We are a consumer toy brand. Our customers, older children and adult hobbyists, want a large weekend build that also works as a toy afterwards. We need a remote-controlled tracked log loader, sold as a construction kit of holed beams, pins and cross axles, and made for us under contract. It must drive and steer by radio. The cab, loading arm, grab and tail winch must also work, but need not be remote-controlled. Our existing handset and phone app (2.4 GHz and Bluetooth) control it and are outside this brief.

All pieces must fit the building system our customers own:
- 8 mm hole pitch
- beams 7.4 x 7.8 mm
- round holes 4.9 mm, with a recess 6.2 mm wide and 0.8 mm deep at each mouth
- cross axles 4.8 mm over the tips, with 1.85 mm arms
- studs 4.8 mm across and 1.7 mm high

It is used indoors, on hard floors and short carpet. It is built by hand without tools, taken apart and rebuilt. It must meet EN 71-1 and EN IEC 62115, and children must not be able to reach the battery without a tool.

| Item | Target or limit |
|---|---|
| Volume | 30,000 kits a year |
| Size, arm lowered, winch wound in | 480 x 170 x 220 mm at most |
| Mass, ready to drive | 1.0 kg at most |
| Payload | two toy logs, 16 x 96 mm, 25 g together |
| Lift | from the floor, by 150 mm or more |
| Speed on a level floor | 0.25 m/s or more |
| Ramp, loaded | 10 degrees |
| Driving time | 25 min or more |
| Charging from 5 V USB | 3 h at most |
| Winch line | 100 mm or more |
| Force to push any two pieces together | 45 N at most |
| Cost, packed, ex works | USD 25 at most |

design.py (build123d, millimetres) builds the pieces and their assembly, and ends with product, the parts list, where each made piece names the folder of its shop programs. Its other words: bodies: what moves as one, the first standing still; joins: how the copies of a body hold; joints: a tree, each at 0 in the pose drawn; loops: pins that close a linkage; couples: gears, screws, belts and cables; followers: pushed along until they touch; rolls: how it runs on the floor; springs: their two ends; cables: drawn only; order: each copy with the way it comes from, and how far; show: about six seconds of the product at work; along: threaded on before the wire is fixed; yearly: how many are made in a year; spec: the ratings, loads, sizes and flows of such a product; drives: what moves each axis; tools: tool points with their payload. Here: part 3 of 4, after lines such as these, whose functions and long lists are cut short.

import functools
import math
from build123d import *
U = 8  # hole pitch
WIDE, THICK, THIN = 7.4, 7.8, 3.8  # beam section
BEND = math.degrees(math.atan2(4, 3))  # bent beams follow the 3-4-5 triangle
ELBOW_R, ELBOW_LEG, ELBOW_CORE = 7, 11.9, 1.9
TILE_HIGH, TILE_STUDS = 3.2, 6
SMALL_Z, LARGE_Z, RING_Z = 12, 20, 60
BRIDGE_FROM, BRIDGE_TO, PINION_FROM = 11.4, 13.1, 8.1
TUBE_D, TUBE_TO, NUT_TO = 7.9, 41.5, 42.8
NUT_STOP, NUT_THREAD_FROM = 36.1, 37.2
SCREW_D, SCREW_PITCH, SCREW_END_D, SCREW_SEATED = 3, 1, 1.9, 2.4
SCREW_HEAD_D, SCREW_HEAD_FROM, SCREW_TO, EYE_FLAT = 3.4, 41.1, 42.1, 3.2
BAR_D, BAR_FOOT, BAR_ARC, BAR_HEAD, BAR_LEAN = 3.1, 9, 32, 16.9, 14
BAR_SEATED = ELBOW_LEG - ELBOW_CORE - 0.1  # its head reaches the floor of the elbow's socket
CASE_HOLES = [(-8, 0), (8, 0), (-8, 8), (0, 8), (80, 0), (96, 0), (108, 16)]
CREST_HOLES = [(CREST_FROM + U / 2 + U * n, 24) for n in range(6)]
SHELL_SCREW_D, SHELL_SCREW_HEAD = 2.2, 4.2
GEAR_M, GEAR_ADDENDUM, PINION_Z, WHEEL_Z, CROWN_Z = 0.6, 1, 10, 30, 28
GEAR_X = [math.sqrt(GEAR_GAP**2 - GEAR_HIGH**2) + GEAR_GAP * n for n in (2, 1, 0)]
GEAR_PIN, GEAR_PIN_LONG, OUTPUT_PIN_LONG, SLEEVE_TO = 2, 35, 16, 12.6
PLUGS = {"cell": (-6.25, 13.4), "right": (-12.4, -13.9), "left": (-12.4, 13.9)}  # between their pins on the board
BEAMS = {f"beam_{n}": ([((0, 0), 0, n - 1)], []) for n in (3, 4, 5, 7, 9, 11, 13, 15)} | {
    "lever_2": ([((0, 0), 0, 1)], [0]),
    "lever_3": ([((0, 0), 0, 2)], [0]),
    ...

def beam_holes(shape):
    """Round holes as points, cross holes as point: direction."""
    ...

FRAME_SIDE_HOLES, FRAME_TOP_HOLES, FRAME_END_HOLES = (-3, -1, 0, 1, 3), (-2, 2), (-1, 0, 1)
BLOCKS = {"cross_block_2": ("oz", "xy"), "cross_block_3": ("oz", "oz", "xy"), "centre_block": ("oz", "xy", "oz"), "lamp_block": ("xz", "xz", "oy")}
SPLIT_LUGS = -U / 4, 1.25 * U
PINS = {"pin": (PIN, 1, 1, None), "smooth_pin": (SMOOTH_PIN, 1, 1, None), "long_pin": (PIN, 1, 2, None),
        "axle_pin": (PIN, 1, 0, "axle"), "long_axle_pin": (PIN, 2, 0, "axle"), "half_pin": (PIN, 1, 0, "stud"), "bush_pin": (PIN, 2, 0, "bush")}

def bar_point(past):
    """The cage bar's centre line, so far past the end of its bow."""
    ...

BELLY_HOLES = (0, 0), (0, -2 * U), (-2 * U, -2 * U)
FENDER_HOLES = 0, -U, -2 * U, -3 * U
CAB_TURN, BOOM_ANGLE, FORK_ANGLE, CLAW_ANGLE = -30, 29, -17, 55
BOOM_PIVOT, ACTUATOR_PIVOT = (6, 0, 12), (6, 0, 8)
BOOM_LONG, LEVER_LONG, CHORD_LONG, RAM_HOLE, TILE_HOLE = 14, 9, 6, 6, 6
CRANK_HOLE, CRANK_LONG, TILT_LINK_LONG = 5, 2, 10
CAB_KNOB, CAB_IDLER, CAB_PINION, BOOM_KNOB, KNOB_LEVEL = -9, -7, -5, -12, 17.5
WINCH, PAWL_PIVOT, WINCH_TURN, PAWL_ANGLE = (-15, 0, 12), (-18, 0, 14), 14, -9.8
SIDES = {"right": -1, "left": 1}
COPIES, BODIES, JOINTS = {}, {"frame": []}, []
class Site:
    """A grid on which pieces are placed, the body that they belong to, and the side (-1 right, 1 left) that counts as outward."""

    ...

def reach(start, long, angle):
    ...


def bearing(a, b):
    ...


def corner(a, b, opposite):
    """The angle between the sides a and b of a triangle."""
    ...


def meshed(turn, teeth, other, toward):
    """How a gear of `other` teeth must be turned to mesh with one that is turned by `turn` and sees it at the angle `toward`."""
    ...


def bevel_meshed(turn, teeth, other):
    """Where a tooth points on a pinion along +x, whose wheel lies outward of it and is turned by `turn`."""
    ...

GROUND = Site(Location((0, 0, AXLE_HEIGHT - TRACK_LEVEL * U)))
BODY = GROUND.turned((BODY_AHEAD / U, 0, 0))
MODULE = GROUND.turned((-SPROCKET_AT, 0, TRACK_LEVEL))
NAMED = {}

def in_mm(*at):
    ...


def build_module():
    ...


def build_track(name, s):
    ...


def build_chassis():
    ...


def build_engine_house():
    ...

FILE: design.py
def build_hand_drives():
    knob = ("Half bush yellow", KNOB_LEVEL - 9.75), ("Gear 12 black", KNOB_LEVEL - 9)
    turn = meshed(CAB_TURN, RING_Z, LARGE_Z, 180)
    NAMED["cab pinion"] = BODY.joint("cab pinion", (CAB_PINION, 0, 10), "+z").pin("Axle 3 grey", (CAB_PINION, 0, 9), "+z", ("Gear 12 black", 0), ("Gear 20 black", 2), turn=turn)
    turn = meshed(turn, SMALL_Z, LARGE_Z, 180)
    NAMED["cab idler"] = BODY.joint("cab idler", (CAB_IDLER, 0, 10), "+z").pin("Axle 3 grey", (CAB_IDLER, 0, 9), "+z", ("Gear 20 black", 0), ("Bush grey", 2), turn=turn)
    turn = meshed(turn, LARGE_Z, SMALL_Z, 180)
    NAMED["cab knob"] = BODY.joint("cab knob", (CAB_KNOB, 0, 12), "+z").pin("Axle 10 tan", (CAB_KNOB, 0, 9), "+z", ("Gear 12 black", 0), ("Bush grey", 2), *knob, turn=turn)
    NAMED["boom knob"] = BODY.joint("boom knob", (BOOM_KNOB, 0, 12), "+z").pin("Axle 10 tan", (BOOM_KNOB, 0, 9), "+z", ("Bevel gear tan", -1), ("Half bush grey", 0.25), ("Bush grey", 2), *knob, turn=180 / LARGE_Z)
    shaft = BODY.joint("boom shaft", (-4, 0, 8), "+x")
    NAMED["boom shaft"] = shaft.pin("Axle 6 black", (BOOM_KNOB, 0, 8), "+x", ("Bevel pinion tan", 0), ("Sleeve grey", 5.5))
    NAMED["boom pinion"] = shaft.pin("Axle 12 black", (5, 0, 8), "-x", ("Bevel pinion tan", -1))
    NAMED["boom idler"] = BODY.joint("boom idler", (6, 0.75, 8)).put("Bevel wheel grey", ACTUATOR_PIVOT, 180 / LARGE_Z, z="+y")
    winch = BODY.joint("winch", WINCH).turned(WINCH, WINCH_TURN)
    NAMED["winch"] = winch.pin("Axle 10 black", (0, -6, 0), "+y", ("Gear 12 black", 0), ("Bush red", 1), ("Bush grey", 3), ("Gear 20 grey", 5), ("Winch drum grey", 6), ("Bush red", 7))
    pawl = BODY.joint("pawl", PAWL_PIVOT).turned(PAWL_PIVOT, PAWL_ANGLE)
    pawl.pin("Axle 7 black", (0, -3, 0), "+y", ("Half bush yellow", 0.75), ("Half bush yellow", 5.25))
    NAMED["pawl"] = pawl.put("Pawl black", (0, -1, 0))
    pawl.put("Tooth red", (0, 0, 0), "+z")
    NAMED["hook"] = BODY.joint("hook", (-21.5, 0, 8), "-x", "slide").put("Hook slate", (-21.4, 0, 8), "-x", z="+z")


def build_boom():
    lever_angle = BOOM_ANGLE + corner(BOOM_LONG, LEVER_LONG, CHORD_LONG)
    tip, eye = reach(BOOM_PIVOT, BOOM_LONG, BOOM_ANGLE), reach(BOOM_PIVOT, RAM_HOLE, lever_angle)
    chord_angle = bearing(reach(BOOM_PIVOT, LEVER_LONG, lever_angle), tip)
    nose = reach(tip, 2, chord_angle + BEND)
    boom = BODY.joint("boom", BOOM_PIVOT)
    main, lever, chord = boom.turned(BOOM_PIVOT, BOOM_ANGLE), boom.turned(BOOM_PIVOT, lever_angle), boom.turned(tip, chord_angle)
    for s in SIDES.values():
        main.put("Beam 15 black", (0, 2 * s, 0))
        for i in (TILE_HOLE, TILE_HOLE + TILE_STUDS - 1):
            main.mirrored(s).pin("Half pin grey", (i, 2, 0))
        main.mirrored(s).put("Tile black", (TILE_HOLE, 2.5, 0), z="+y")
        lever.put("Beam 9 black", (0, s, 0))
        chord.put("Bent beam 3x7 yellow", (0, s, 0))
        chord.mirrored(s).pin("Pin red", (0, 1, 0))
    lever.pin("Half pin tan", (RAM_HOLE - 1, -1, 0), "-y")
    lever.put("Beam 3 yellow", (LEVER_LONG - 2, 0, 0))
    for i in (LEVER_LONG - 2, LEVER_LONG - 1):
        lever.pin("Long pin blue", (i, -1, 0))
    chord.pin("Axle 3 grey", (-CHORD_LONG, -1, 0))
    boom.turned(nose, chord_angle + BEND).pin("Axle 7 grey", (0, -3, 0), "+y", ("Bush yellow", 1), ("Bush yellow", 5))
    # the actuator
    angle, long = bearing(ACTUATOR_PIVOT, eye), math.dist(ACTUATOR_PIVOT, eye)
    tube = BODY.joint("actuator", ACTUATOR_PIVOT).turned(ACTUATOR_PIVOT, angle)
    NAMED["ram long"], NAMED["tube"] = long * U, tube.put("Actuator body slate", (0, 0, 0))
    nut = tube.joint("actuator nut", in_mm(BRIDGE_TO, 0, 0), "+x")
    NAMED["nut"] = nut.pin("Actuator nut slate", (0, 0, 0), "+x", ("Nut pinion tan", 0), x=bevel_meshed(180 / LARGE_Z - angle, LARGE_Z, SMALL_Z))
    ram = tube.joint("ram", in_mm(NUT_TO, 0, 0), "+x", "slide")
    NAMED["ram"], NAMED["ram pin"] = [*ram.pin("Actuator screw", (long, 0, 0), "-x"), ram.put("Actuator eye slate", (long, 0, 0))], BODY.point(eye)
    # the fork
    fork = boom.joint("fork", nose).turned(nose, FORK_ANGLE)
    top = fork.turned((-4, 0, 0), 180 - BEND)
    fork.pin("Axle 3 grey", (2, -1, 0), "+y", ("Bush black", 1))
    for s in SIDES.values():
        f = fork.mirrored(s)
        NAMED["fork beam"] = [f.put("Bent beam 3x7 yellow", (-4, j, 0), "-x", "+z") for j in (3, 8)]
        f.pin("Axle 8 red", (2, 2, 0), "+y", ("Sleeve yellow", -0.5), ("Sleeve yellow", 3.5))
        for j in (4, 7, 9):
            f.put("Tooth yellow", (2, j, 0), "+z")
        top.mirrored(s).pin("Axle 6 red", (2, 3, 0), "+y", ("Sleeve yellow", 1.5), ("Sleeve yellow", 3.5))
    # the claw; its shaft ends in friction pins
    claw = fork.joint("claw", (-2, 0, 0)).turned((-2, 0, 0), CLAW_ANGLE - FORK_ANGLE)
    jaw = claw.turned((3, 0, 0), -BEND)
    NAMED["claw"] = claw.pin("Axle 9 yellow", (0, -4, 0), "+y", ("Gear 12 black", 4), ("Bush yellow", 2), ("Bush yellow", 6))[1]
    jaw.pin("Axle 5 grey", (3, -2, 0), "+y", ("Bush black", 2))
    for s in SIDES.values():
        c = claw.mirrored(s)
        c.put("Bent beam 4x4 yellow", (3, 1, 0), "+x", "-z")
        c.pin("Axle 2 red", (0, 5, 0), "+y", ("Sleeve yellow", -0.5), ("Sleeve yellow", 1.5))
        NAMED["claw pin"] = c.pin("Axle pin blue", (0, 8, 0), "-y")[0]
        jaw.mirrored(s).put("Tooth yellow", (3, 2, 0), "-z")
    NAMED["thumb wheel"] = fork.joint("thumb wheel").put("Thumb wheel black", (0, 0, 0), meshed(CLAW_ANGLE - FORK_ANGLE, SMALL_Z, LARGE_Z, 0))
    # the tilt crank and its link, on the left
    foot, head = reach(BOOM_PIVOT, CRANK_HOLE, BOOM_ANGLE), reach(nose, -3, FORK_ANGLE)
    angle = bearing(foot, head) + corner(CRANK_LONG, math.dist(foot, head), TILT_LINK_LONG)
    knee = reach(foot, CRANK_LONG, angle)
    crank = boom.joint("tilt crank", (foot[0], 4, foot[2])).turned(foot, angle)
    NAMED["tilt crank"] = main.pin("Long pin black", (CRANK_HOLE, 4, 0), "-y", ("Spacer black", 1))[0], crank.put("Lever 3 yellow", (0, 4, 0))  # the spacer lifts it over the boom's cover
    crank.pin("Stop axle 4 grey", (CRANK_LONG, 2, 0), "+y", ("Bush yellow", 1), ("Bush red", 3))
    fork.pin("Smooth pin black", (-3, 3, 0), "-y")
    fork.joint("tilt link", (-3, 2, 0)).turned((-3, 2, 0), bearing(head, knee) - FORK_ANGLE).put("Beam 11 yellow", (0, 0, 0))
    NAMED["tilt pin"], NAMED["log"] = crank.point((CRANK_LONG, 2, 0)), fork.point((0.5, 0, 2.5))


def build_cab():
    cab = Site(BODY.joint("cab", (0, 0, 11), "+z").frame * Rotation(0, 0, CAB_TURN), "cab")
    slope = cab.turned((-1, 0, 14), 180 - BEND)  # along the rear beams; -z faces the doors
    upper = slope.turned((5, 0, 0), -BEND)
    foot = (3, 0, 15.66)
    x, z = bar_point(BAR_HEAD - BAR_SEATED + ELBOW_LEG)
    roof = cab.turned((foot[0] + x / U, 0, foot[2] + z / U), BAR_LEAN)
    NAMED["ring"] = cab.put("Turntable top black", (0, 0, 11), z="+z")
    cab.put("Beam 7 black", (3, -3, 15), "+y", z="+z")
    cab.put("Beam 3 slate", (-1, 0, 14))
    for i in (-1, 1):
        cab.pin("Long pin blue", (i, -1, 14))
    cab.pin("Axle pin blue", (3, 0, 15), "+z")
    cab.put("Cross block 2 black", (2, 0, 16))
    cab.pin("Bush pin black", (2, 0, 16))
    cab.put("Screen white", (2, 0, 16), "+y", 86)
    cab.lamp("Lamp green", (3, -2, 15), "+z")
    upper.pin("Axle 9 red", (3, -4, 0), "+y", ("Sleeve grey", 3.5), ("Bush grey", 5))
    upper.put("Beam 7 black", (5, -3, 0), "+y", z="+x")
    slope.pin("Pin black", (5, 4, 0))  # the fire extinguisher
    slope.put("End connector slate", (5, 5, 0), "-x")
    slope.pin("Axle 3 black", (4, 5, 0), "-x", ("Sleeve red", 1.5))
    for name, s in SIDES.items():
        c, sl, up, r = (site.mirrored(s) for site in (cab, slope, upper, roof))
        for i in (-1, 1):
            c.pin("Long pin black", (i, 3, 12), "-y")
            c.put("Centre block black", (i, 1, 12), "+z")
            c.put("Centre block grey" if i > 0 else "Centre block black", (i, 3, 12), "+z")
        c.pin("Axle 4 yellow", (-1, 3, 13), "+x", ("Bush black", 1))
        c.pin("Axle 3 black", (0, 1, 13), "+x", ("Bush black", 0))
        c.pin("Axle pin blue", (-2, 1, 13), "+x")
        c.put("Seat panel slate", (-2, 1, 13), "+z", z="-x")
        for j in (1, 3):  # the cage
            c.put("Elbow black", (3, j, 13), "-x", "+z")
            c.pin("Bar socket black", (3, j, 14), "+z")
            c.pin("Cage bar black", (foot[0], j, foot[2]), "+z")
            r.put("Elbow black", (0, j, 0), "-x", "-z")
            r.put("Hub connector grey", (-2, j, 0))
        r.pin("Long pin blue", (-2, 3, 0), "-y", ("Spacer black", 1))
        c.put("Bent beam 4x4 slate", (-1, 2, 14), "-x", "+z")
        c.pin("Pin black", (-1, 2, 14))
        c.put("L beam 2x3 slate", (0, 3, 15), "+x", "-z")
        for i, colour in ((0, "black"), (1, "grey")):
            c.pin("Long pin black", (i, 2, 14))
            c.put(f"Lever 2 {colour}", (i, 4, 14), "+z")
        c.pin("Joystick black", (0, 4, 15))
        for i in (1, 2):
            c.pin("Axle pin grey", (i, 3, 15))
        c.pin("Axle 3 grey", (2, 2, 14))
        c.put("Lamp block black", (2, 4, 14), "+z")
        c.lamp("Lamp clear", (2, 4, 16), "+x")
        c.pin("Pin black", (0, 2, 15))
        stick = c.turned((0, 2, 15), 112)
        stick.put("End connector black", (0, 0, 0))
        stick.pin("Joystick grey", (1, 0, 0), "+x")
        sl.put("Bent beam 4x6 black", (5, 4, 0), "+x", "-z")
        sl.pin("Long pin black", (1, 2, 0), "+y", ("Spacer black", 1))
        sl.pin("Long pin black", (2, 2, 0))
        sl.put("Hub connector black", (2, 3, 0), "-z")
        sl.put("Cross block 2 black", (2, 4, -1), "-y", z="+x")
        hinge = sl.pin("Pin black", (2, 4, -1), "+x")[0]
        NAMED[f"{name} door"] = hinge, sl.joint(f"{name} door", (3, 4, -1), (s, 0, 0)).put(f"{name.title()} door black", (2.95, 4, -1), (s, 0, 0), "-z")
        up.put("L beam 2x4 grey", (1, 3, 0))
        up.pin("Pin black", (1, 3, 0))
        up.put("Hub connector black", (4, 4, 0), "-y", z="-z")
        up.lamp("Lamp clear", (4, 4, 0), "-z")
        up.put("Keyed connector black", (3, 2, 0))
        up.pin("Axle pin blue", (5, 2, 0), "-x")
        up.lamp("Beacon amber", (5, 3, 0), "+x")


build_module()
for side_name, side_sign in SIDES.items():
    build_track(side_name, side_sign)
build_chassis()
build_engine_house()
build_hand_drives()
build_boom()
build_cab()

COLOURS = {"black": "#17171a plastic", "grey": "#a3aab3 plastic", "slate": "#5c626b plastic", "yellow": "#f2c224 plastic", "red": "#c8201e plastic", "blue": "#1c64c8 plastic",
           "tan": "#dcc99a plastic", "white": "#ececec plastic", "clear": "clear", "amber": "#ff8c14 plastic", "green": "#1e9646 plastic"}


def shape_of(name):
    """A piece's name is its shape and then its colour."""
    words = name.lower().split()
    return "_".join(words[:-1] if words[-1] in COLOURS else words)


@functools.cache
def solid(shape):
    return globals()[f"make_{shape}"]()


def copies(name):
    return [place * solid(shape_of(name)) for place in COPIES[name]]


def fittings(shape):
    """Where a piece joins others: (kind, middle, axis, length). Holes: o round, x cross, c cup. What enters them: O lip of a pin, P its shank, X axle or bar, C stud."""
    def at(kind, x=0, y=0, z=0, axis="+z", long=U):
        return kind, (x, y, z), axis, long

    if shape in BEAMS:
        rounds, crosses = beam_holes(shape)
        return [at("o", *p) for p in rounds] + [at("x", *p) for p in crosses]
    if shape in BLOCKS:
        return [at(kind, n * U, axis="+" + axis) for n, (kind, axis) in enumerate(BLOCKS[shape])]
    if shape in PINS:
        _, before, after, end = PINS[shape]
        tips = {0, before} if after == 1 else {0}  # a long pin only grips its two far holes, and its lip catches in the near one
        more = {"axle": [at("X", z=before * U)], "stud": [at("C", z=U / 2 + 1, long=2)]}.get(end, [])
        return [at("O" if n in tips else "P", z=n * U) for n in range(before + after)] + more
    if "axle_" in shape:
        holes = int(shape.split("_")[-1])
        return [at(kind, z=(holes - 1) * U / 2, long=holes * U) for kind in "XC"]
    if shape.endswith("module_shell"):
        s = -1 if "right" in shape else 1
        return [at("o", x, s * 2 * U, z, "+y") for x, z in CASE_HOLES] + [at("o", x, s * U, z, "+y") for x, z in CREST_HOLES]
    if shape.startswith("left_"):
        return [(kind, (-x, y, z), axis, long) for kind, (x, y, z), axis, long in fittings("right" + shape[4:])]
    rails = [(i * U, s * 2 * U) for i in (-1, 0, 1) for s in (-1, 1)]
    return {
        **dict.fromkeys(("bush", "tooth", "gear_12", "gear_20", "winch_drum", "pawl", "shock_rod"), [at("x")]),
        **dict.fromkeys(("spacer", "roller", "shock_barrel", "seat_panel"), [at("o")]),
        **dict.fromkeys(("sleeve", "sprocket", "idler"), [at("x", long=2 * U)]),
        **dict.fromkeys(("lamp", "beacon"), [at("c", z=1, long=2)]),
        "half_bush": [at("x", long=THIN)], "joiner": [at("o", long=2 * U)], "bevel_gear": [at("x", z=6, long=THIN)], "bevel_pinion": [at("x", z=10, long=THIN)], "output_gear": [at("x", z=2 * U)],
        "frame": [at("o", i * U, s * 2 * U, axis="+y") for i in FRAME_SIDE_HOLES for s in (-1, 1)] + [at("o", i * U, s * 2 * U) for i in FRAME_TOP_HOLES for s in (-1, 1)]
        + [at("o", s * 3 * U, j * U, axis="+x") for j in FRAME_END_HOLES for s in (-1, 1)],
        "cross_block_2x2": [at("o"), at("o", U), *(at("x", x, -U, axis="+x", long=THIN) for x in SPLIT_LUGS)], "tile": [at("c", n * U, z=1, long=2) for n in range(TILE_STUDS)],
        "end_connector": [at("o"), at("x", U, axis="+x")], "keyed_connector": [at("x"), at("x", U, axis="+x")], "hub_connector": [at("o"), at("X", U, axis="+x")],
        "line_connector": [at("o"), at("x", U, axis="+x"), at("x", -U, axis="+x")], "elbow": [at("x", U, axis="+x"), at("x", 0, U, axis="+y")],
        "turntable_base": [at("o", *p, -U, "+y") for p in rails], "turntable_top": [at("o", *p, U, "+y") for p in rails],
        "roller_crank": [at("x", long=THIN), at("x", U, long=THIN), at("O", 2 * U, z=0.75 * U)],
        "bar_socket": [at("X", z=U / 2, long=2 * U), at("x", z=2 * U)], "joystick": [at("X")],
        "cage_bar": [at("X", z=3), at("X", bar_point(BAR_HEAD - 6)[0], 0, bar_point(BAR_HEAD - 6)[1], 90 + BAR_LEAN)],
        "screen": [at("o", s * U, axis="+x") for s in (-1, 1)], "right_door": [at("o", axis="+x")], "right_belly_panel": [at("o", *p) for p in BELLY_HOLES],
        "right_engine_cover": [at("o"), at("x", U, -2 * U, U, "+x")], "right_fender": [at("o", x, axis="+y") for x in FENDER_HOLES],
    }.get(shape, [])


def kit_joins():
    """The lips of pins snap into round holes; their shanks, and axles, bars and studs, are pushed into theirs."""
    found = {kind: [] for kind in "oxcOPXC"}
    for name, places in COPIES.items():
        for kind, middle, axis, long in fittings(shape_of(name)):
            for n, place in enumerate(places, 1):
                site = Site(place)
                found[kind].append((f"{name}-{n}", site.point(in_mm(*middle)), site.heading(axis), long))
    joins = set()
    for stems, holes, how in (("O", "o", "snap"), ("P", "o", "press"), ("X", "x", "press"), ("C", "c", "press")):
        for stem, p, way, long in found[stems]:
            for piece, q, axis, deep in found[holes]:
                if (apart := math.dist(p, q)) < (long + deep) / 2 - 1 and abs(sum(a * b for a, b in zip(way, axis))) > 0.999:
                    if apart**2 - sum((a - b) * w for a, b, w in zip(p, q, way)) ** 2 < 0.01:
                        joins.add((stem, piece, how))
    return [list(join) for join in sorted(joins)]


# The building manual
def coming(way, travel):
    """way: an axis of the model, or a copy and one of its own axes."""
    copy, _, axis = way.rpartition(" ")
    name, _, number = copy.rpartition("-")
    return {"from": Site(COPIES[name][int(number) - 1] if copy else Location()).heading(axis), "travel": travel}


def put(pieces, way=None, travel=0):
    """pieces: names with the numbers of their copies."""
    listed = [f"{name}-{n}" for name, numbers in (item.split(": ") for item in pieces.split("; ")) for n in numbers.split()]
    return {"put": listed, **(coming(way, travel) if way else {})}


def aside(name, way, travel, steps):
    return {"group": name, "steps": steps}, {"put": [f"@{name}"], **coming(way, travel)}


def links_on(side):
    """Each link's eyes snap over the stubs of the link ahead."""
    return [{"put": [link], **coming(f"{link} -z", 20)} for link in NAMED[f"{side} links"][::-1]]


ORDER = [
    put("Frame grey: 2"),
    put("Long pin blue: 15 19", "+x", 10),
    put("Spacer grey: 3 4", "+x", 20),
    put("Frame grey: 1", "+x", 10),
    *aside("actuator", "+x", 10, [
        put("Actuator nut slate: 1"),
        put("Actuator screw: 1", "Actuator screw-1 +z", 50),
        put("Actuator eye slate: 1", "Actuator screw-1 -z", 10),
        put("Actuator body slate: 1", "Actuator body slate-1 -x", 40),
        put("Nut pinion tan: 1", "Nut pinion tan-1 -z", 20),
        put("Bush red: 10", "+x", 30),
        put("Bevel wheel grey: 1", "Actuator body slate-1 -x", 20),
        put("Axle 7 grey: 9", "+y", 50),
    ]),
    put("Bevel pinion tan: 2", "-y", 40),
    put("Crank 2 red: 1; Pin black: 26", "-y", 20),
    put("Beam 9 black: 13", "-y", 30),
    put("L beam 3x5 yellow: 1", "-y", 10),
    put("Sleeve grey: 1", "+z", 90),
    put("Axle 12 black: 1", "-x", 130),
    put("Beam 15 black: 3", "+x", 60),
    put("Axle 7 yellow: 1", "+y", 60),
    put("Axle 6 black: 5", "-x", 40),
    put("Bevel pinion tan: 1", "-x", 20),
    put("Frame grey: 3", "-x", 10),
    put("Long pin blue: 16 20; Pin black: 17 18 36 37", "+z", 100),
    put("Beam 9 slate: 1 2", "+z", 90),
    put("Pin black: 21 40", "+z", 90),
    *aside("boom knob stage 1", "+z", 90, [
        put("Beam 5 slate: 1"),
        put("Axle 10 tan: 2", "+z", 20),
        put("Half bush grey: 1", "-z", 10),
        put("Bevel gear tan: 1", "-z", 10),
    ]),
    put("Long pin blue: 21; Pin black: 38 39", "+z", 100),
    *aside("left body stage 1", "+z", 90, [
        put("Beam 13 slate: 3"),
        put("Stop axle 7 grey: 4", "-z", 60),
    ]),
    put("Long pin blue: 17; Pin black: 19 20", "+z", 100),
    *aside("right body stage 1", "+z", 90, [
        put("Beam 13 slate: 1"),
        put("Stop axle 7 grey: 3", "-z", 60),
    ]),
    *aside("cab idler stage 1", "+z", 90, [
        put("Beam 5 slate: 3"),
        put("Axle 3 grey: 8", "+z", 20),
        put("Gear 20 black: 2", "-z", 10),
    ]),
    *aside("cab pinion stage 1", "+z", 90, [
        put("Beam 5 slate: 4"),
        put("Axle 3 grey: 7", "+z", 20),
        put("Gear 12 black: 1", "-z", 10),
    ]),
    *aside("cab knob stage 1", "+z", 90, [
        put("Beam 5 slate: 2"),
        put("Axle 10 tan: 1", "+z", 20),
        put("Gear 12 black: 2", "-z", 10),
    ]),
    put("Axle pin blue: 1 3", "+z", 90),
    put("Cross block 2 slate: 1 2", "+z", 80),
    put("Pin black: 22", "-y", 20),
    put("Beam 13 slate: 2", "-y", 10),
    put("Long pin blue: 18", "-y", 20),
    put("Pin black: 23 24 25", "+y", 60),
    put("Turntable base black: 1", "+y", 60),
    put("Pin black: 41 42 43 44; Spacer slate: 1", "+y", 50),
    *aside("left body stage 2", "+y", 20, [
        put("Beam 13 slate: 4"),
        put("Long pin blue: 22", "+y", 20),
        put("Spacer slate: 2", "-y", 10),
    ]),
    put("Bush red: 9; Crank 2 red: 2; Pin black: 45", "+y", 50),
    put("Pin red: 9", "+y", 60),
    put("Bent beam 3x7 yellow: 1; Long pin blue: 41 42", "+y", 50),
    put("Beam 3 yellow: 2", "+y", 50),
    put("Beam 9 black: 14", "+y", 40),
    *aside("boom stage 1", "+y", 40, [
        put("Beam 15 black: 4"),
        put("Pin red: 10", "-y", 10),
        put("Bent beam 3x7 yellow: 2", "-y", 10),
    ]),
    put("L beam 3x5 yellow: 2", "+y", 20),
    put("Pin black: 33 34", "-y", 20),
    put("Pin black: 52 53", "+y", 20),
    put("Bush grey: 5 6 7; Gear 20 black: 1", "+z", 90),
    put("Bush grey: 3", "+y", 60),
    put("Axle 2 yellow: 1; Axle pin blue: 2; Pin black: 27 28 29 30 31; T beam yellow: 1", "-y", 30),
    put("Bush grey: 4", "+y", 30),
    put("Axle 2 yellow: 2; Axle pin blue: 4; Pin black: 46 47 48 49 50; T beam yellow: 2", "+y", 30),
    *aside("right body stage 2", "+z", 90, [
        put("Line connector grey: 4"),
        put("Axle pin blue: 5", "-x", 10),
        put("Cross block 2 slate: 3", "-x", 10),
    ]),
    put("Pin black: 59; Pin blue: 1", "-y", 30),
    put("Cross block 3 yellow: 1", "-y", 20),
    put("Axle 5 yellow: 1; Long pin blue: 23 25 32 34", "+z", 110),

    put("Bush yellow: 4; Spacer grey: 5 6 7 8", "+z", 110),
    put("Bush yellow: 5", "+z", 110),
    put("Beam 5 yellow: 1; Beam 9 yellow: 1 2; Sleeve yellow: 1", "+z", 90),
    put("Bush yellow: 6; Line connector grey: 1 2; Sleeve yellow: 2", "+z", 80),
    put("Axle pin blue: 6 7", "-y", 60),
    put("Beam 9 yellow: 4", "-y", 50),
    put("Long pin blue: 29; Long pin red: 1; Pin black: 55", "-y", 60),
    put("Double bent beam black: 1", "-y", 50),
    put("Pin black: 56 57 58", "+y", 70),
    put("L beam 3x5 black: 1", "+y", 60),
    put("Axle 10 black: 1", "+y", 90),
    put("Gear 20 grey: 1", "+y", 50),
    put("Winch drum grey: 1", "+y", 50),
    put("Bush red: 15; Pin black: 69; Pin blue: 2", "+y", 40),
    put("Cross block 3 yellow: 2; L beam 3x5 black: 2", "+y", 30),
    put("Axle 5 yellow: 2", "+z", 110),
    put("Bush yellow: 8", "+z", 110),
    put("Bush yellow: 9", "+z", 110),
    put("Beam 5 yellow: 2", "+z", 90),
    put("Long pin blue: 39", "+z", 90),
    put("Spacer yellow: 8", "+z", 80),
    put("Axle 7 black: 1", "+y", 90),
    put("Half bush yellow: 5", "+y", 90),
    put("Pawl black: 1", "+y", 80),
    put("Beam 11 yellow: 2", "+z", 70),
    put("Axle 3 grey: 6", "+z", 90),
    put("Cross block 2 yellow: 4", "-z", 50),
    put("Pin black: 72", "+y", 40),
    *aside("left body stage 3", "+y", 40, [
        put("Left fender yellow: 1"),
        put("Pin black: 71", "-y", 10),
        put("Cross block 2 yellow: 3", "-y", 10),
    ]),
    *aside("left body stage 4", "+z", 80, [
        put("Elbow yellow: 5"),
        put("Axle 4 yellow: 2", "-x", 10),
        put("Bush yellow: 7", "-x", 30),
        put("Keyed connector yellow: 2", "-x", 20),
    ]),
    put("Long pin blue: 30", "+z", 90),
    put("Spacer yellow: 5", "+z", 80),
    put("Beam 11 yellow: 1", "+z", 70),
    put("Axle 3 grey: 3", "+z", 90),
    put("Cross block 2 yellow: 2", "-z", 50),
    put("Pin black: 62", "-y", 40),
    *aside("right body stage 3", "-y", 40, [
        put("Right fender yellow: 1"),
        put("Pin black: 61", "+y", 10),
        put("Cross block 2 yellow: 1", "+y", 10),
    ]),
    *aside("right body stage 4", "+z", 80, [
        put("Elbow yellow: 2"),
        put("Axle 4 yellow: 1", "-x", 10),
        put("Bush yellow: 3", "-x", 30),
        put("Keyed connector yellow: 1", "-x", 20),
    ]),
    put("Axle pin red: 2", "-z", 50),
    *aside("left body stage 5", "-z", 40, [
        put("Elbow yellow: 6"),
        put("Axle 2 red: 6", "-y", 10),
        put("End connector black: 6", "-y", 10),
    ]),
    put("Axle pin red: 1", "-z", 50),
    *aside("right body stage 5", "-z", 40, [
        put("Elbow yellow: 3"),
        put("Axle 2 red: 4", "+y", 10),
        put("End connector black: 4", "+y", 10),
    ]),
    *aside("left body stage 6", "+z", 90, [
        put("Line connector grey: 5"),
        put("Axle pin blue: 11", "-x", 10),
        put("Cross block 2 slate: 4", "-x", 10),
    ]),
    put("Sleeve yellow: 3", "+z", 80),
    put("Sleeve yellow: 4", "+z", 70),
    put("Axle pin blue: 8", "+y", 90),
    put("Line connector grey: 3", "+y", 80),
    put("Axle pin blue: 12 13 14; Spacer slate: 4", "+y", 80),
    *aside("left body stage 7", "+y", 60, [
        put("Beam 9 yellow: 6"),
        put("Long pin blue: 38", "+y", 20),
        put("Spacer slate: 7", "-y", 10),
    ]),
    put("Bush yellow: 10", "+z", 80),
    put("Pin red: 5; Tooth red: 1", "+y", 100),
    put("Half bush yellow: 6; Pin black: 65 66 67 68 75; Spacer slate: 3", "+y", 90),
    *aside("left body stage 8", "+y", 60, [
        put("Double bent beam black: 2"),
        put("Pin red: 7", "-y", 10),
        put("Spacer slate: 6", "-y", 10),
    ]),
    *aside("left body stage 9", "-z", 60, [
        put("Spacer yellow: 7"),
        put("Long pin blue: 37", "-z", 20),
    ]),
    *aside("left body stage 10", "-z", 60, [
        put("Spacer yellow: 6"),
        put("Long pin blue: 36", "-z", 20),
    ]),
    *aside("right body stage 6", "-z", 60, [
        put("Spacer yellow: 4"),
        put("Long pin blue: 28", "-z", 20),
    ]),
    *aside("right body stage 7", "-z", 60, [
        put("Spacer yellow: 3"),
        put("Long pin blue: 27", "-z", 20),
    ]),
    put("End connector black: 7", "-y", 40),
    put("Axle 2 black: 1", "Axle 2 black-1 +z", 10),
    put("Bush red: 13", "Bush red-13 +z", 10),
    put("Pin black: 60", "-y", 50),
    put("Bush grey: 8; End connector black: 3", "-y", 50),
    put("Pin black: 70; Pin red: 8", "+y", 60),
    put("End connector black: 5; Left engine cover yellow: 1", "+y", 50),
    put("Axle 3 grey: 1 4", "+z", 90),
    put("Bush red: 14; Pin red: 6", "-y", 60),
    put("Gear 12 black: 5; Right engine cover yellow: 1", "-y", 50),
    put("Axle 3 grey: 2 5; Axle pin blue: 9 10 15 16; Long pin blue: 24 26 33 35", "-z", 70),
    put("Beam 4 black: 1 2; Beam 9 yellow: 3 5", "-z", 50),
    put("Bush black: 5 6; Half bush yellow: 3 4", "+z", 80),
    put("Elbow yellow: 1 4; Gear 12 black: 3 4", "+z", 70),
    put("Pin black: 63 64 73 74", "-x", 40),
    put("Joiner slate: 1 2; L beam 2x3 black: 1 2", "-x", 30),
    put("Half pin grey: 2 5; Long pin blue: 31 40", "-x", 30),
    put("Beam 3 yellow: 1; Half bush yellow: 1 2; Half pin grey: 1 3 4 6; Lamp red: 1 2", "-x", 90),
    put("Axle 2 red: 3 5; Lamp amber: 1 2; Lamp clear: 1 2 3 4; Spacer slate: 5 8", "-x", 140),
    put("Hook slate: 1", "-x", 20),
    put("Cross block 2x2 grey: 1", "-y", 50),
    put("Axle 5 grey: 1", "+x", 160),
    put("Cross block 3 grey: 1", "+x", 140),
    put("Pin black: 32", "+y", 100),
    *aside("power module", "+y", 90, [
        put("Right module shell black: 1"),
        put("Gear pin: 1 3; Output gear red: 1", "+y", 30),
        put("Crown gear white: 1; Gear pin: 2; Third gear white: 1", "+y", 40),
        put("Second gear white: 1", "+y", 40),
        put("Second gear white: 2", "+y", 20),
        *aside("motors", "+y", 40, [
            put("Motor plate black: 1"),
            put("Motor: 1; Motor shaft: 1", "+x", 20),
            put("Motor: 2; Motor shaft: 2", "+x", 20),
            put("Motor plate black: 2", "+x", 10),
            put("Motor pinion white: 1 2", "-x", 20),
        ]),
        put("Cell: 1; Crown gear white: 2; Output pin: 1; Third gear white: 2", "+y", 30),
        put("Output gear red: 2", "+y", 20),
        *aside("board", "+y", 40, [
            put("Board: 1"),
            put("Cell socket: 1; Motor socket: 1 2", "+z", 10),
            put("Cell plug: 1; Motor plug: 1 2", "+z", 10),
            put("Switch: 1; Switch slider: 1", "+z", 20),
        ]),
        put("Left module shell black: 1", "+y", 20),
        put("Shell screw: 1 2 3 4", "+y", 30),
    ]),
    put("Right belly panel slate: 1", "-y", 50),
    put("Left belly panel slate: 1", "+y", 50),
    put("Pin black: 51", "+y", 60),
    *aside("left body stage 11", "+y", 50, [
        put("Cross block 3 grey: 2"),
        put("Axle 5 grey: 2", "+x", 40),
        put("Cross block 2x2 grey: 2", "-x", 30),
    ]),
    put("Long pin black: 9 10 11 12; Pin black: 35", "-y", 60),
    put("Beam 5 black: 1", "-y", 60),
    put("Long pin black: 13 14 15 16; Pin black: 54", "+y", 60),
    put("Beam 5 black: 2", "+y", 60),
    put("Bush yellow: 1 2", "-x", 220),
    put("Beam 3 black: 3; T beam black: 1", "-y", 50),
    put("Beam 3 black: 4; T beam black: 2", "+y", 50),
    put("Bush red: 11 12", "+x", 130),
    put("Long pin blue: 1 2 7; Pin black: 1", "-y", 60),
    put("Long pin blue: 8 9 14; Pin black: 9", "+y", 60),
    put("Half pin grey: 7 8", "-y", 20),
    put("Tile black: 1", "-y", 20),
    put("Half pin grey: 9 10", "+y", 20),
    put("Tile black: 2", "+y", 20),
    put("Thumb wheel black: 1", "+x", 20),
    put("Axle 7 grey: 10", "+y", 100),
    put("Bush yellow: 11", "-y", 60),
    put("Bent beam 3x7 yellow: 3", "-y", 50),
    put("Axle 9 yellow: 1", "+y", 100),
    put("Bush yellow: 13", "+y", 90),
    put("Axle 8 red: 1; Bent beam 4x4 yellow: 1", "+y", 140),
    put("Axle 5 grey: 3; Sleeve yellow: 5", "+y", 90),
    put("Axle 3 grey: 10; Bush black: 8; Gear 12 black: 6", "+y", 80),
    put("Bent beam 4x4 yellow: 2; Bush black: 7", "+y", 70),
    put("Bush yellow: 12 14; Sleeve yellow: 9", "+y", 60),
    *aside("fork stage 1", "+y", 60, [
        put("Beam 11 yellow: 3"),
        put("Stop axle 4 grey: 1", "-y", 40),
        put("Smooth pin black: 5", "+y", 30),
        put("Bent beam 3x7 yellow: 5", "+y", 20),
    ]),
    put("Sleeve yellow: 13; Tooth yellow: 7", "-y", 70),
    put("Axle 2 red: 7; Axle 6 red: 1; Tooth yellow: 1", "-y", 60),
    put("Sleeve yellow: 6 7 14", "-y", 50),
    put("Axle pin blue: 17; Sleeve yellow: 8; Tooth yellow: 2", "-y", 40),
    put("Bent beam 3x7 yellow: 4", "-y", 20),
    put("Axle 8 red: 2; Sleeve yellow: 15; Tooth yellow: 8", "+y", 60),
    put("Axle 2 red: 8; Axle 6 red: 2; Tooth yellow: 4", "+y", 60),
    put("Sleeve yellow: 10 11 16", "+y", 50),
    *aside("tilt crank pin", "+y", 30, [
        put("Spacer black: 21"),
        put("Long pin black: 17", "+y", 20),
    ]),
    put("Axle pin blue: 18; Bush yellow: 15; Sleeve yellow: 12; Tooth yellow: 5", "+y", 70),
    put("Bent beam 3x7 yellow: 6; Lever 3 yellow: 1", "+y", 60),
    put("Bush red: 16; Tooth yellow: 6", "+y", 50),
    put("Axle 3 grey: 9; Half pin tan: 1; Tooth yellow: 3", "-y", 90),
    *aside("left track unit", "+y", 70, [
        put("Shock rod grey: 2"),
        put("Shock spring: 2", "Shock spring-2 +z", 30),
        put("Shock barrel grey: 2", "Shock barrel grey-2 -x", 10),
        put("Smooth pin tan: 2", "+y", 10),
        put("Beam 9 black: 12", "+y", 10),
        put("Pin black: 15", "-y", 20),
        put("Axle 4 grey: 10; Joiner black: 10", "-y", 20),
        put("Idler black: 2; Pin black: 14", "-y", 30),
        *aside("left arm stage 1", "-y", 20, [
            put("Beam 9 black: 11"),
            put("Pin black: 16", "+y", 10),
            put("Spacer grey: 2", "+y", 10),
        ]),
        put("Smooth pin black: 4", "-y", 10),
        put("Beam 9 black: 8", "-y", 10),
        put("Axle 7 grey: 8", "+y", 60),
        put("Roller crank black: 16", "+y", 50),
        put("Axle 4 grey: 9", "+y", 50),
        *aside("left track frame stage 1", "+y", 50, [
            put("Tie beam 5 grey: 7"),
            put("Axle 4 grey: 8", "+y", 20),
            put("Roller crank black: 14", "-y", 10),
        ]),
        put("Axle 6 black: 4", "+y", 50),
        put("Crank 2 black: 4", "+y", 40),
        put("Lever 2 black: 4", "+y", 30),
        put("Long pin blue: 13", "+y", 40),
        *aside("left track frame stage 2", "+y", 20, [
            put("Centre block grey: 2"),
            put("Axle 2 red: 2", "+z", 10),
            put("Lever 2 grey: 2", "+z", 10),
        ]),
        *aside("left shock travel stage 1", "+y", 60, [
            put("Beam 9 black: 9"),
            put("Stop axle 7 grey: 2", "+y", 60),
            put("Bush black: 3", "-y", 50),
        ]),
        put("Axle 7 grey: 6", "+y", 60),
        put("Roller crank black: 11", "-y", 60),
        put("Axle 4 grey: 7", "+y", 50),
        *aside("left track frame stage 3", "-y", 60, [
            put("Tie beam 5 grey: 6"),
            put("Axle 4 grey: 6", "+y", 30),
            put("Roller crank black: 9", "+y", 10),
        ]),
        *aside("left track frame stage 4", "-y", 50, [
            put("Spacer black: 16"),
            put("Long pin black: 6", "-y", 20),
        ]),
        *aside("left track frame stage 5", "-y", 50, [
            put("Spacer black: 15"),
            put("Long pin black: 5", "-y", 20),
        ]),
        put("Pin red: 3", "-y", 60),
        put("Stop axle 8 grey: 2", "+y", 70),
        put("Joiner black: 6; Long pin blue: 12; Spacer black: 11 12", "-y", 60),
        put("Bush red: 3; Lever 2 black: 3; Pin black: 12; Tie beam 5 grey: 5", "-y", 60),
        put("Crank 2 black: 3; Joiner black: 7; Sprocket black: 2", "-y", 50),
        put("Bush black: 4; Bush red: 4; Long pin blue: 10; Roller crank black: 10 12", "-y", 40),
        put("Beam 9 black: 7", "-y", 30),
        put("Long pin black: 8", "+y", 40),
        put("End connector black: 2", "+x", 160),
        put("Long axle pin blue: 2", "+x", 150),
        put("Spacer yellow: 2", "+x", 140),
        put("Spacer black: 20", "+x", 130),
        put("Pin black: 10 11", "-y", 30),
        put("Long pin black: 7; Long pin blue: 11; Spacer black: 18", "+y", 50),
        put("Axle 6 grey: 2; Joiner black: 9; Spacer black: 13 14 17", "+y", 50),
        put("Bush red: 7; Pin black: 13; Tie beam 5 grey: 8", "+y", 50),
        put("Joiner black: 8; Sprocket black: 4", "+y", 40),
        put("Bush red: 8; Pin red: 4; Roller crank black: 13 15; Smooth pin black: 3", "+y", 20),
        put("Beam 9 black: 10; Roller grey: 9 11 13 15", "+y", 10),
        put("Axle 6 black: 3; Axle 7 grey: 5 7; Beam 3 black: 2; Bush grey: 2; Roller grey: 10 12 14 16", "-y", 70),
        put("Beam 15 black: 2", "-y", 20),
        put("Spacer black: 19", "+x", 180),
        *links_on("left"),
    ]),
    *aside("right track unit", "-y", 70, [
        put("Shock rod grey: 1"),
        put("Shock spring: 1", "Shock spring-1 +z", 30),
        put("Shock barrel grey: 1", "Shock barrel grey-1 -x", 10),
        put("Smooth pin tan: 1", "-y", 10),
        put("Beam 9 black: 6", "-y", 10),
        put("Pin black: 7", "+y", 20),
        put("Axle 4 grey: 5; Joiner black: 5", "+y", 20),
        put("Idler black: 1; Pin black: 6", "+y", 30),
        *aside("right arm stage 1", "+y", 20, [
            put("Beam 9 black: 5"),
            put("Pin black: 8", "-y", 10),
            put("Spacer grey: 1", "-y", 10),
        ]),
        put("Smooth pin black: 2", "+y", 10),
        put("Beam 9 black: 2", "+y", 10),
        put("Axle 7 grey: 4", "+y", 60),
        put("Roller crank black: 8", "-y", 50),
        put("Axle 4 grey: 4", "+y", 50),
        *aside("right track frame stage 1", "-y", 50, [
            put("Tie beam 5 grey: 3"),
            put("Axle 4 grey: 3", "+y", 30),
            put("Roller crank black: 6", "+y", 10),
        ]),
        put("Axle 6 black: 2", "+y", 50),
        put("Crank 2 black: 2", "-y", 40),
        put("Lever 2 black: 2", "-y", 30),
        put("Long pin blue: 6", "-y", 40),
        *aside("right track frame stage 2", "-y", 20, [
            put("Centre block grey: 1"),
            put("Axle 2 red: 1", "+z", 10),
            put("Lever 2 grey: 1", "+z", 10),
        ]),
        *aside("right shock travel stage 1", "-y", 60, [
            put("Beam 9 black: 3"),
            put("Stop axle 7 grey: 1", "-y", 60),
            put("Bush black: 1", "+y", 50),
        ]),
        put("Axle 7 grey: 2", "+y", 60),
        put("Roller crank black: 3", "+y", 60),
        put("Axle 4 grey: 2", "+y", 50),
        *aside("right track frame stage 3", "+y", 60, [
            put("Tie beam 5 grey: 2"),
            put("Axle 4 grey: 1", "+y", 20),
            put("Roller crank black: 1", "-y", 10),
        ]),
        *aside("right track frame stage 4", "+y", 50, [
            put("Spacer black: 6"),
            put("Long pin black: 2", "+y", 20),
        ]),
        *aside("right track frame stage 5", "+y", 50, [
            put("Spacer black: 5"),
            put("Long pin black: 1", "+y", 20),
        ]),
        put("Pin red: 1", "+y", 60),
        put("Long pin black: 4; Stop axle 8 grey: 1", "-y", 70),
        put("Joiner black: 1; Long pin blue: 5; Spacer black: 1 2", "+y", 60),
        put("Bush red: 1; Lever 2 black: 1; Pin black: 4; Tie beam 5 grey: 1", "+y", 60),
        put("Crank 2 black: 1; Joiner black: 2; Sprocket black: 1", "+y", 50),
        put("Bush black: 2; Bush red: 2; Long pin blue: 3; Roller crank black: 2 4", "+y", 40),
        put("Beam 9 black: 1", "+y", 30),
        put("End connector black: 1", "+x", 160),
        put("Long axle pin blue: 1", "+x", 150),
        put("Spacer yellow: 1", "+x", 140),
        put("Spacer black: 10", "+x", 130),
        put("Long pin black: 3; Long pin blue: 4; Spacer black: 8", "-y", 50),
        put("Axle 6 grey: 1; Joiner black: 4; Spacer black: 3 4 7", "-y", 50),
        put("Bush red: 5; Pin black: 5; Tie beam 5 grey: 4", "-y", 50),
        put("Joiner black: 3; Sprocket black: 3", "-y", 40),
        put("Pin black: 2 3", "+y", 30),
        put("Bush red: 6; Pin red: 2; Roller crank black: 5 7; Smooth pin black: 1", "-y", 20),
        put("Beam 9 black: 4; Roller grey: 1 3 5 7", "-y", 10),
        put("Axle 6 black: 1; Axle 7 grey: 1 3; Beam 3 black: 1; Bush grey: 1; Roller grey: 2 4 6 8", "+y", 70),
        put("Beam 15 black: 1", "+y", 20),
        put("Spacer black: 9", "+x", 180),
        *links_on("right"),
    ]),
    *aside("cab", "+z", 120, [
        put("Turntable top black: 1"),
        *aside("cab stage 1", "+z", 10, [
            put("Beam 3 slate: 1"),
            put("Long pin blue: 43 44", "Long pin blue-43 -z", 20),
            put("Centre block black: 1 3", "Centre block black-1 +z", 10),
            put("Centre block black: 4 6", "Centre block black-4 -z", 10),
        ]),
        put("Long pin black: 19", "Long pin black-19 -z", 30),
        put("Bush black: 12", "+z", 20),
        put("Axle 3 black: 3", "Axle 3 black-3 -z", 60),
        put("Bush black: 10", "+z", 20),
        put("Axle 3 black: 2", "Axle 3 black-2 -z", 60),
        put("Axle pin blue: 20", "Axle pin blue-20 -z", 30),
        put("Seat panel slate: 1", "Seat panel slate-1 +z", 30),
        put("Long pin black: 18", "Long pin black-18 -z", 30),
        *aside("cab stage 2", "Bush black-9 +y", 30, [
            put("Bent beam 4x4 slate: 1"),
            put("Long pin black: 21; Pin black: 77", "Pin black-77 +z", 10),
            *aside("cab stage 3", "Bush black-9 +y", 20, [
                put("Centre block black: 2"),
                put("Axle 4 yellow: 3", "Axle 4 yellow-3 -z", 40),
                put("Bush black: 9", "Bush black-9 +z", 30),
                put("Centre block grey: 3", "Centre block grey-3 -y", 20),
            ]),
        ]),
        put("Axle pin blue: 22", "Axle pin blue-22 -z", 30),
        put("Seat panel slate: 2", "Seat panel slate-2 +z", 30),
        put("Long pin black: 24 25", "Long pin black-24 -z", 30),
        *aside("cab stage 4", "Pin black-81 +z", 30, [
            put("Bent beam 4x4 slate: 2"),
            put("Long pin black: 27; Pin black: 81", "Pin black-81 +z", 10),
            *aside("cab stage 5", "Bush black-11 -y", 20, [
                put("Centre block black: 5"),
                put("Axle 4 yellow: 4", "Axle 4 yellow-4 -z", 40),
                put("Bush black: 11", "Bush black-11 +z", 30),
                put("Centre block grey: 4", "Centre block grey-4 -y", 20),
            ]),
        ]),
        *aside("cab stage 6", "+x", 30, [
            put("Cross block 2 black: 1"),
            put("Screen white: 1", "+z", 10),
            put("Bush pin black: 1", "Bush pin black-1 +z", 20),
            put("Axle pin blue: 19", "-z", 10),
            put("Beam 7 black: 1", "-z", 10),
        ]),
        put("Elbow black: 1 3", "Elbow black-1 -x", 30),
        put("Bar socket black: 1 2", "+z", 60),
        put("Cage bar black: 1 2", "+z", 40),
        put("Elbow black: 2 4", "Elbow black-2 -y", 20),
        *aside("cab stage 7", "Spacer black-22 -x", 70, [
            put("Hub connector grey: 1"),
            *aside("cab stage 8", "Spacer black-22 -z", 10, [
                put("Spacer black: 22"),
                put("Long pin blue: 45", "Long pin blue-45 -z", 20),
            ]),
            put("Hub connector grey: 2", "Hub connector grey-2 +z", 10),
        ]),
        put("Elbow black: 5 7", "Elbow black-5 -x", 30),
        put("Bar socket black: 3 4", "+z", 90),
        put("Cage bar black: 3 4", "+z", 70),
        put("Elbow black: 6 8", "Elbow black-6 -y", 20),
        *aside("cab stage 9", "Spacer black-24 -x", 70, [
            put("Hub connector grey: 3"),
            *aside("cab stage 10", "Spacer black-24 -z", 10, [
                put("Spacer black: 24"),
                put("Long pin blue: 46", "Long pin blue-46 -z", 20),
            ]),
            put("Hub connector grey: 4", "Hub connector grey-4 -z", 10),
        ]),
        put("Long pin black: 20", "Long pin black-20 +z", 30),
        put("L beam 2x3 slate: 1", "L beam 2x3 slate-1 -z", 20),
        put("Pin black: 78", "Pin black-78 -z", 70),
        put("End connector black: 8; Long pin black: 26", "Long pin black-26 +z", 60),
        *aside("cab stage 11", "Pin black-82 +z", 30, [
            put("L beam 2x3 slate: 2"),
            put("Pin black: 82", "Pin black-82 -z", 10),
            put("End connector black: 9", "End connector black-9 +z", 10),
        ]),
        put("Long pin black: 23", "Long pin black-23 +z", 30),
        *aside("cab stage 12", "Hub connector black-1 +z", 20, [
            put("Cross block 2 black: 2"),
            put("Hub connector black: 1", "Hub connector black-1 -x", 10),
        ]),
        put("Long pin black: 29", "Long pin black-29 +z", 30),
        *aside("cab stage 13", "Hub connector black-3 -z", 20, [
            put("Cross block 2 black: 3"),
            put("Hub connector black: 3", "Hub connector black-3 -x", 10),
        ]),
        put("Long pin black: 28", "Long pin black-28 +z", 30),
        put("Spacer black: 25", "Spacer black-25 +z", 20),
        put("Pin black: 79 83", "Pin black-79 +z", 50),
        put("Left door black: 1; Right door black: 1", "Left door black-1 +x", 60),
        put("Bent beam 4x6 black: 2", "Bent beam 4x6 black-2 +z", 20),
        put("Pin black: 84", "Pin black-84 -z", 80),
        put("L beam 2x4 grey: 2", "L beam 2x4 grey-2 +z", 70),
        put("Axle 9 red: 1", "Axle 9 red-1 +z", 80),
        put("Joystick grey: 1 2", "Joystick grey-1 +z", 70),
        put("Keyed connector black: 2", "Keyed connector black-2 +z", 60),
        put("Bush grey: 9", "Bush grey-9 -z", 60),
        put("Sleeve grey: 2", "Sleeve grey-2 -z", 50),
        put("Keyed connector black: 1", "Keyed connector black-1 +z", 30),
        put("Axle pin blue: 21 23", "Axle pin blue-21 -z", 30),
        put("Beam 7 black: 2", "Beam 7 black-2 +z", 20),
        put("Pin black: 76", "Pin black-76 +z", 20),
        put("End connector slate: 1", "End connector slate-1 -z", 10),
        put("Axle 3 black: 1", "Axle 3 black-1 +z", 90),
        put("Sleeve red: 1", "Sleeve red-1 +z", 80),
        put("L beam 2x4 grey: 1", "L beam 2x4 grey-1 +z", 20),
        put("Axle pin grey: 4", "Axle pin grey-4 +z", 30),
        put("Half pin grey: 11", "+z", 80),
        put("Lamp green: 1", "+z", 70),
        put("Axle pin grey: 2; Hub connector black: 2", "Axle pin grey-2 +z", 20),
        put("Hub connector black: 4; Lamp block black: 2", "Lamp block black-2 -z", 30),
        put("Half pin grey: 13 16", "Half pin grey-13 +z", 90),
        put("Lamp clear: 6 8", "Lamp clear-6 +z", 80),
        put("Half pin grey: 14 17", "Half pin grey-14 +z", 20),
        put("Beacon amber: 1 2", "Beacon amber-1 +z", 20),
        put("Lamp block black: 1; Long pin black: 22", "Long pin black-22 +z", 30),
        put("Half pin grey: 12 15", "Half pin grey-12 +z", 30),
        put("Lamp clear: 5 7", "Lamp clear-5 +z", 20),
        put("Axle pin grey: 3; Lever 2 black: 6", "Lever 2 black-6 -z", 30),
        put("Joystick black: 2; Lever 2 grey: 4", "Lever 2 grey-4 -z", 20),
        put("Axle 3 grey: 12; Axle pin grey: 1; Lever 2 black: 5; Pin black: 80; Spacer black: 23", "Pin black-80 +z", 80),
        put("Axle 3 grey: 11; Bent beam 4x6 black: 1; Joystick black: 1; Lever 2 grey: 3", "Lever 2 grey-3 +z", 30),
    ]),
]


if __name__ == "__main__":
    assembly = Compound(children=[
        *copies("Actuator body slate"),  # Actuator body slate
        *copies("Actuator eye slate"),  # Actuator eye slate
        *copies("Actuator nut slate"),  # Actuator nut slate
        *copies("Actuator screw"),  # Actuator screw
        *copies("Axle 10 black"),  # Axle 10 black
        *copies("Axle 10 tan"),  # Axle 10 tan
        *copies("Axle 12 black"),  # Axle 12 black
        *copies("Axle 2 black"),  # Axle 2 black
        *copies("Axle 2 red"),  # Axle 2 red
        *copies("Axle 2 yellow"),  # Axle 2 yellow
        *copies("Axle 3 black"),  # Axle 3 black
        *copies("Axle 3 grey"),  # Axle 3 grey
        *copies("Axle 4 grey"),  # Axle 4 grey
        *copies("Axle 4 yellow"),  # Axle 4 yellow
        *copies("Axle 5 grey"),  # Axle 5 grey
        *copies("Axle 5 yellow"),  # Axle 5 yellow
        *copies("Axle 6 black"),  # Axle 6 black
        *copies("Axle 6 grey"),  # Axle 6 grey
        *copies("Axle 6 red"),  # Axle 6 red
        *copies("Axle 7 black"),  # Axle 7 black
        *copies("Axle 7 grey"),  # Axle 7 grey
        *copies("Axle 7 yellow"),  # Axle 7 yellow
        *copies("Axle 8 red"),  # Axle 8 red
        *copies("Axle 9 red"),  # Axle 9 red
        *copies("Axle 9 yellow"),  # Axle 9 yellow
        *copies("Axle pin blue"),  # Axle pin blue
        *copies("Axle pin grey"),  # Axle pin grey
        *copies("Axle pin red"),  # Axle pin red
        *copies("Bar socket black"),  # Bar socket black
        *copies("Beacon amber"),  # Beacon amber
        *copies("Beam 11 yellow"),  # Beam 11 yellow
        *copies("Beam 13 slate"),  # Beam 13 slate
        *copies("Beam 15 black"),  # Beam 15 black
        *copies("Beam 3 black"),  # Beam 3 black
        *copies("Beam 3 slate"),  # Beam 3 slate
        *copies("Beam 3 yellow"),  # Beam 3 yellow
        *copies("Beam 4 black"),  # Beam 4 black
        *copies("Beam 5 black"),  # Beam 5 black
        *copies("Beam 5 slate"),  # Beam 5 slate
        *copies("Beam 5 yellow"),  # Beam 5 yellow
        *copies("Beam 7 black"),  # Beam 7 black
        *copies("Beam 9 black"),  # Beam 9 black
        *copies("Beam 9 slate"),  # Beam 9 slate
        *copies("Beam 9 yellow"),  # Beam 9 yellow
        *copies("Bent beam 3x7 yellow"),  # Bent beam 3x7 yellow
        *copies("Bent beam 4x4 slate"),  # Bent beam 4x4 slate
        *copies("Bent beam 4x4 yellow"),  # Bent beam 4x4 yellow
        *copies("Bent beam 4x6 black"),  # Bent beam 4x6 black
        *copies("Bevel gear tan"),  # Bevel gear tan
        *copies("Bevel pinion tan"),  # Bevel pinion tan
        *copies("Bevel wheel grey"),  # Bevel wheel grey
        *copies("Board"),  # Board
        *copies("Bush black"),  # Bush black
        *copies("Bush grey"),  # Bush grey
        *copies("Bush pin black"),  # Bush pin black
        *copies("Bush red"),  # Bush red
        *copies("Bush yellow"),  # Bush yellow
        *copies("Cage bar black"),  # Cage bar black
        *copies("Cell"),  # Cell
        *copies("Cell plug"),  # Cell plug
        *copies("Cell socket"),  # Cell socket
        *copies("Centre block black"),  # Centre block black
        *copies("Centre block grey"),  # Centre block grey
        *copies("Crank 2 black"),  # Crank 2 black
        *copies("Crank 2 red"),  # Crank 2 red
        *copies("Cross block 2 black"),  # Cross block 2 black
        *copies("Cross block 2 slate"),  # Cross block 2 slate
        *copies("Cross block 2 yellow"),  # Cross block 2 yellow
        *copies("Cross block 2x2 grey"),  # Cross block 2x2 grey
        *copies("Cross block 3 grey"),  # Cross block 3 grey
        *copies("Cross block 3 yellow"),  # Cross block 3 yellow
        *copies("Crown gear white"),  # Crown gear white
        *copies("Double bent beam black"),  # Double bent beam black
        *copies("Elbow black"),  # Elbow black
        *copies("Elbow yellow"),  # Elbow yellow
        *copies("End connector black"),  # End connector black
        *copies("End connector slate"),  # End connector slate
        *copies("Frame grey"),  # Frame grey
        *copies("Gear 12 black"),  # Gear 12 black
        *copies("Gear 20 black"),  # Gear 20 black
        *copies("Gear 20 grey"),  # Gear 20 grey
        *copies("Gear pin"),  # Gear pin
        *copies("Half bush grey"),  # Half bush grey
        *copies("Half bush yellow"),  # Half bush yellow
        *copies("Half pin grey"),  # Half pin grey
        *copies("Half pin tan"),  # Half pin tan
        *copies("Hook slate"),  # Hook slate
        *copies("Hub connector black"),  # Hub connector black
        *copies("Hub connector grey"),  # Hub connector grey
        *copies("Idler black"),  # Idler black
        *copies("Joiner black"),  # Joiner black
        *copies("Joiner slate"),  # Joiner slate
        *copies("Joystick black"),  # Joystick black
        *copies("Joystick grey"),  # Joystick grey
        *copies("Keyed connector black"),  # Keyed connector black
        *copies("Keyed connector yellow"),  # Keyed connector yellow
        *copies("L beam 2x3 black"),  # L beam 2x3 black
        *copies("L beam 2x3 slate"),  # L beam 2x3 slate
        *copies("L beam 2x4 grey"),  # L beam 2x4 grey
        *copies("L beam 3x5 black"),  # L beam 3x5 black
        *copies("L beam 3x5 yellow"),  # L beam 3x5 yellow
        *copies("Lamp amber"),  # Lamp amber
        *copies("Lamp block black"),  # Lamp block black
        *copies("Lamp clear"),  # Lamp clear
        *copies("Lamp green"),  # Lamp green
        *copies("Lamp red"),  # Lamp red
        *copies("Left belly panel slate"),  # Left belly panel slate
        *copies("Left door black"),  # Left door black
        *copies("Left engine cover yellow"),  # Left engine cover yellow
        *copies("Left fender yellow"),  # Left fender yellow
        *copies("Left module shell black"),  # Left module shell black
        *copies("Lever 2 black"),  # Lever 2 black
        *copies("Lever 2 grey"),  # Lever 2 grey
        *copies("Lever 3 yellow"),  # Lever 3 yellow
        *copies("Line connector grey"),  # Line connector grey
        *copies("Long axle pin blue"),  # Long axle pin blue
        *copies("Long pin black"),  # Long pin black
        *copies("Long pin blue"),  # Long pin blue
        *copies("Long pin red"),  # Long pin red
        *copies("Motor"),  # Motor
        *copies("Motor pinion white"),  # Motor pinion white
        *copies("Motor plate black"),  # Motor plate black
        *copies("Motor plug"),  # Motor plug
        *copies("Motor shaft"),  # Motor shaft
        *copies("Motor socket"),  # Motor socket
        *copies("Nut pinion tan"),  # Nut pinion tan
        *copies("Output gear red"),  # Output gear red
        *copies("Output pin"),  # Output pin
        *copies("Pawl black"),  # Pawl black
        *copies("Pin black"),  # Pin black
        *copies("Pin blue"),  # Pin blue
        *copies("Pin red"),  # Pin red
        *copies("Right belly panel slate"),  # Right belly panel slate
        *copies("Right door black"),  # Right door black
        *copies("Right engine cover yellow"),  # Right engine cover yellow
        *copies("Right fender yellow"),  # Right fender yellow
        *copies("Right module shell black"),  # Right module shell black
        *copies("Roller crank black"),  # Roller crank black
        *copies("Roller grey"),  # Roller grey
        *copies("Screen white"),  # Screen white
        *copies("Seat panel slate"),  # Seat panel slate
        *copies("Second gear white"),  # Second gear white
        *copies("Shell screw"),  # Shell screw
        *copies("Shock barrel grey"),  # Shock barrel grey
        *copies("Shock rod grey"),  # Shock rod grey
        *copies("Shock spring"),  # Shock spring
        *copies("Sleeve grey"),  # Sleeve grey
        *copies("Sleeve red"),  # Sleeve red
        *copies("Sleeve yellow"),  # Sleeve yellow
        *copies("Smooth pin black"),  # Smooth pin black
        *copies("Smooth pin tan"),  # Smooth pin tan
        *copies("Spacer black"),  # Spacer black
        *copies("Spacer grey"),  # Spacer grey
        *copies("Spacer slate"),  # Spacer slate
        *copies("Spacer yellow"),  # Spacer yellow
        *copies("Sprocket black"),  # Sprocket black
        *copies("Stop axle 4 grey"),  # Stop axle 4 grey
        *copies("Stop axle 7 grey"),  # Stop axle 7 grey
        *copies("Stop axle 8 grey"),  # Stop axle 8 grey
        *copies("Switch"),  # Switch
        *copies("Switch slider"),  # Switch slider
        *copies("T beam black"),  # T beam black
        *copies("T beam yellow"),  # T beam yellow
        *copies("Third gear white"),  # Third gear white
        *copies("Thumb wheel black"),  # Thumb wheel black
        *copies("Tie beam 5 grey"),  # Tie beam 5 grey
        *copies("Tile black"),  # Tile black
        *copies("Tooth red"),  # Tooth red
        *copies("Tooth yellow"),  # Tooth yellow
        *copies("Track link black"),  # Track link black
        *copies("Turntable base black"),  # Turntable base black
        *copies("Turntable top black"),  # Turntable top black
        *copies("Winch drum grey"),  # Winch drum grey
    ])

MOTOR = "small brushed DC motor 130, 3.7 V, 13000 rpm, knurled shaft, suppressed inside by a varistor ring and 10 nF from each brush to the can"
SLIDE_SWITCH = "slide switch C&K OS102011MA1Q, 12 V 0.1 A, with detent"
BOUGHT = {
    "Motor": {"bought": MOTOR, "finish": "zinc steel", "grams": 16.6},
    "Motor shaft": {"bought": MOTOR, "finish": "steel", "grams": 0.27},
    "Gear pin": {"bought": f"ISO2338 {GEAR_PIN}x{GEAR_PIN_LONG}"},
    "Output pin": {"bought": f"ISO2338 {GEAR_PIN}x{OUTPUT_PIN_LONG}"},
    "Shell screw": {"bought": f"TAPPING {SHELL_SCREW_D}x9.5"},
    "Cell": {"bought": "lithium polymer pouch cell 702040, 3.7 V, 550 mAh, 10 C, with protection circuit (3 A) and its own thermistor cut-off", "finish": "aluminium", "grams": 11},
    "Cell socket": {"bought": "JST XH header B2B-XH-A, two poles, 3 A", "finish": "white plastic", "grams": 0.25},
    "Cell plug": {"bought": "JST XH plug XHP-2, two poles, 3 A", "finish": "white plastic", "material": "PA6", "grams": 0.3},
    "Motor socket": {"bought": "JST PH header B2B-PH-K, two poles, 2 A", "finish": "white plastic", "grams": 0.12},
    "Motor plug": {"bought": "JST PH plug PHR-2, two poles, 2 A", "finish": "white plastic", "material": "PA6", "grams": 0.15},
    "Switch": {"bought": SLIDE_SWITCH, "finish": "steel", "grams": 0.45},
    "Switch slider": {"bought": SLIDE_SWITCH, "finish": "black plastic", "material": "PA6", "grams": 0.03},
}
ACETAL = ("pin", "axle", "bush", "sleeve", "joiner", "gear", "pinion", "wheel", "turntable", "link", "roller", "shock", "nut", "eye", "socket", "joystick", "drum")
OTHER_MATERIALS = {"lamp": "PC", "beacon": "PC", "cage_bar": "PP", "board": "FR4", "shock_spring": "spring steel", "actuator_screw": "cold-heading steel C10C"}
OTHER_FINISHES = {"Board": "green plastic", "Shock spring": "blackened steel", "Actuator screw": "zinc steel"}

THREADS = {"Actuator screw": {"threads": [{"male": True, "d": SCREW_D, "pitch": SCREW_PITCH, "from": [0, 0, EYE_FLAT + 0.4], "to": [0, 0, SCREW_HEAD_FROM - SCREW_PITCH]}]},
           "Actuator nut slate": {"threads": [{"male": False, "d": SCREW_D, "pitch": SCREW_PITCH, "from": [0, 0, NUT_TO], "to": [0, 0, NUT_THREAD_FROM]}]}}


def material_of(shape):
    return OTHER_MATERIALS.get(shape, "acetal (POM)" if set(shape.split("_")) & set(ACETAL) else "ABS")


def made(name):
    return {"folder": shape_of(name), "material": material_of(shape_of(name)), "finish": OTHER_FINISHES.get(name) or COLOURS[name.split()[-1]], **THREADS.get(name, {})}


def other_joins():
    nut, pinion = NAMED["nut"]
    joins = [[nut, pinion, "snap"], [nut, NAMED["tube"], "snap"], [*NAMED["ram"], "press"], ["Turntable top black-1", "Turntable base black-1", "snap"], ["Switch-1", "Board-1", "solder"]]
    joins.append(["Cell-1", "Right module shell black-1", "glue"])  # double-sided tape, which peels off to change the cell
    joins += [[f"Gear pin-{n}", "Right module shell black-1", "press"] for n in range(1, len(GEAR_X) + 1)]
    joins += [[f"Motor plate black-{n}", NAMED[f"{side} can"], "press"] for n in (1, 2) for side in SIDES]
    for header, housing in (NAMED[f"{name} plug"] for name in PLUGS):
        joins += [[header, "Board-1", "solder"], [housing, header, "press"]]
    for side in SIDES:
        links, (_, rod, barrel, _) = NAMED[f"{side} links"], NAMED[f"{side} shock"]
        joins += [[a, b, "snap"] for a, b in zip(links, links[1:] + links[:1])]
        joins += [[leg_end, f"{side.title()} fender yellow-1", "press"] for leg_end in NAMED[f"{side} rail"]]
        joins += [[rod, barrel, "snap"], [NAMED[f"{side} motor"], NAMED[f"{side} rotor"], "press"]]
    return joins


MOTOR_RPM, NM_PER_AMP, IDLE_AMPS, RATED_AMPS, STAGE_YIELD = 13000, 0.0022, 0.2, 0.48, 0.915
SHUNT_OHMS, SHUNT_VOLTS = 0.18, 0.2  # the driver chops each motor's current at 1.1 A
VOLTS, DRIVE_OHMS = 3.7, 0.9  # bridge, shunt and polyfuse
STAGES = [("third gear", "track", WHEEL_Z), ("second gear", "third gear", WHEEL_Z), ("crown gear", "second gear", WHEEL_Z), ("motor", "crown gear", CROWN_Z)]
REDUCTION = math.prod(teeth / PINION_Z for _, _, teeth in STAGES)
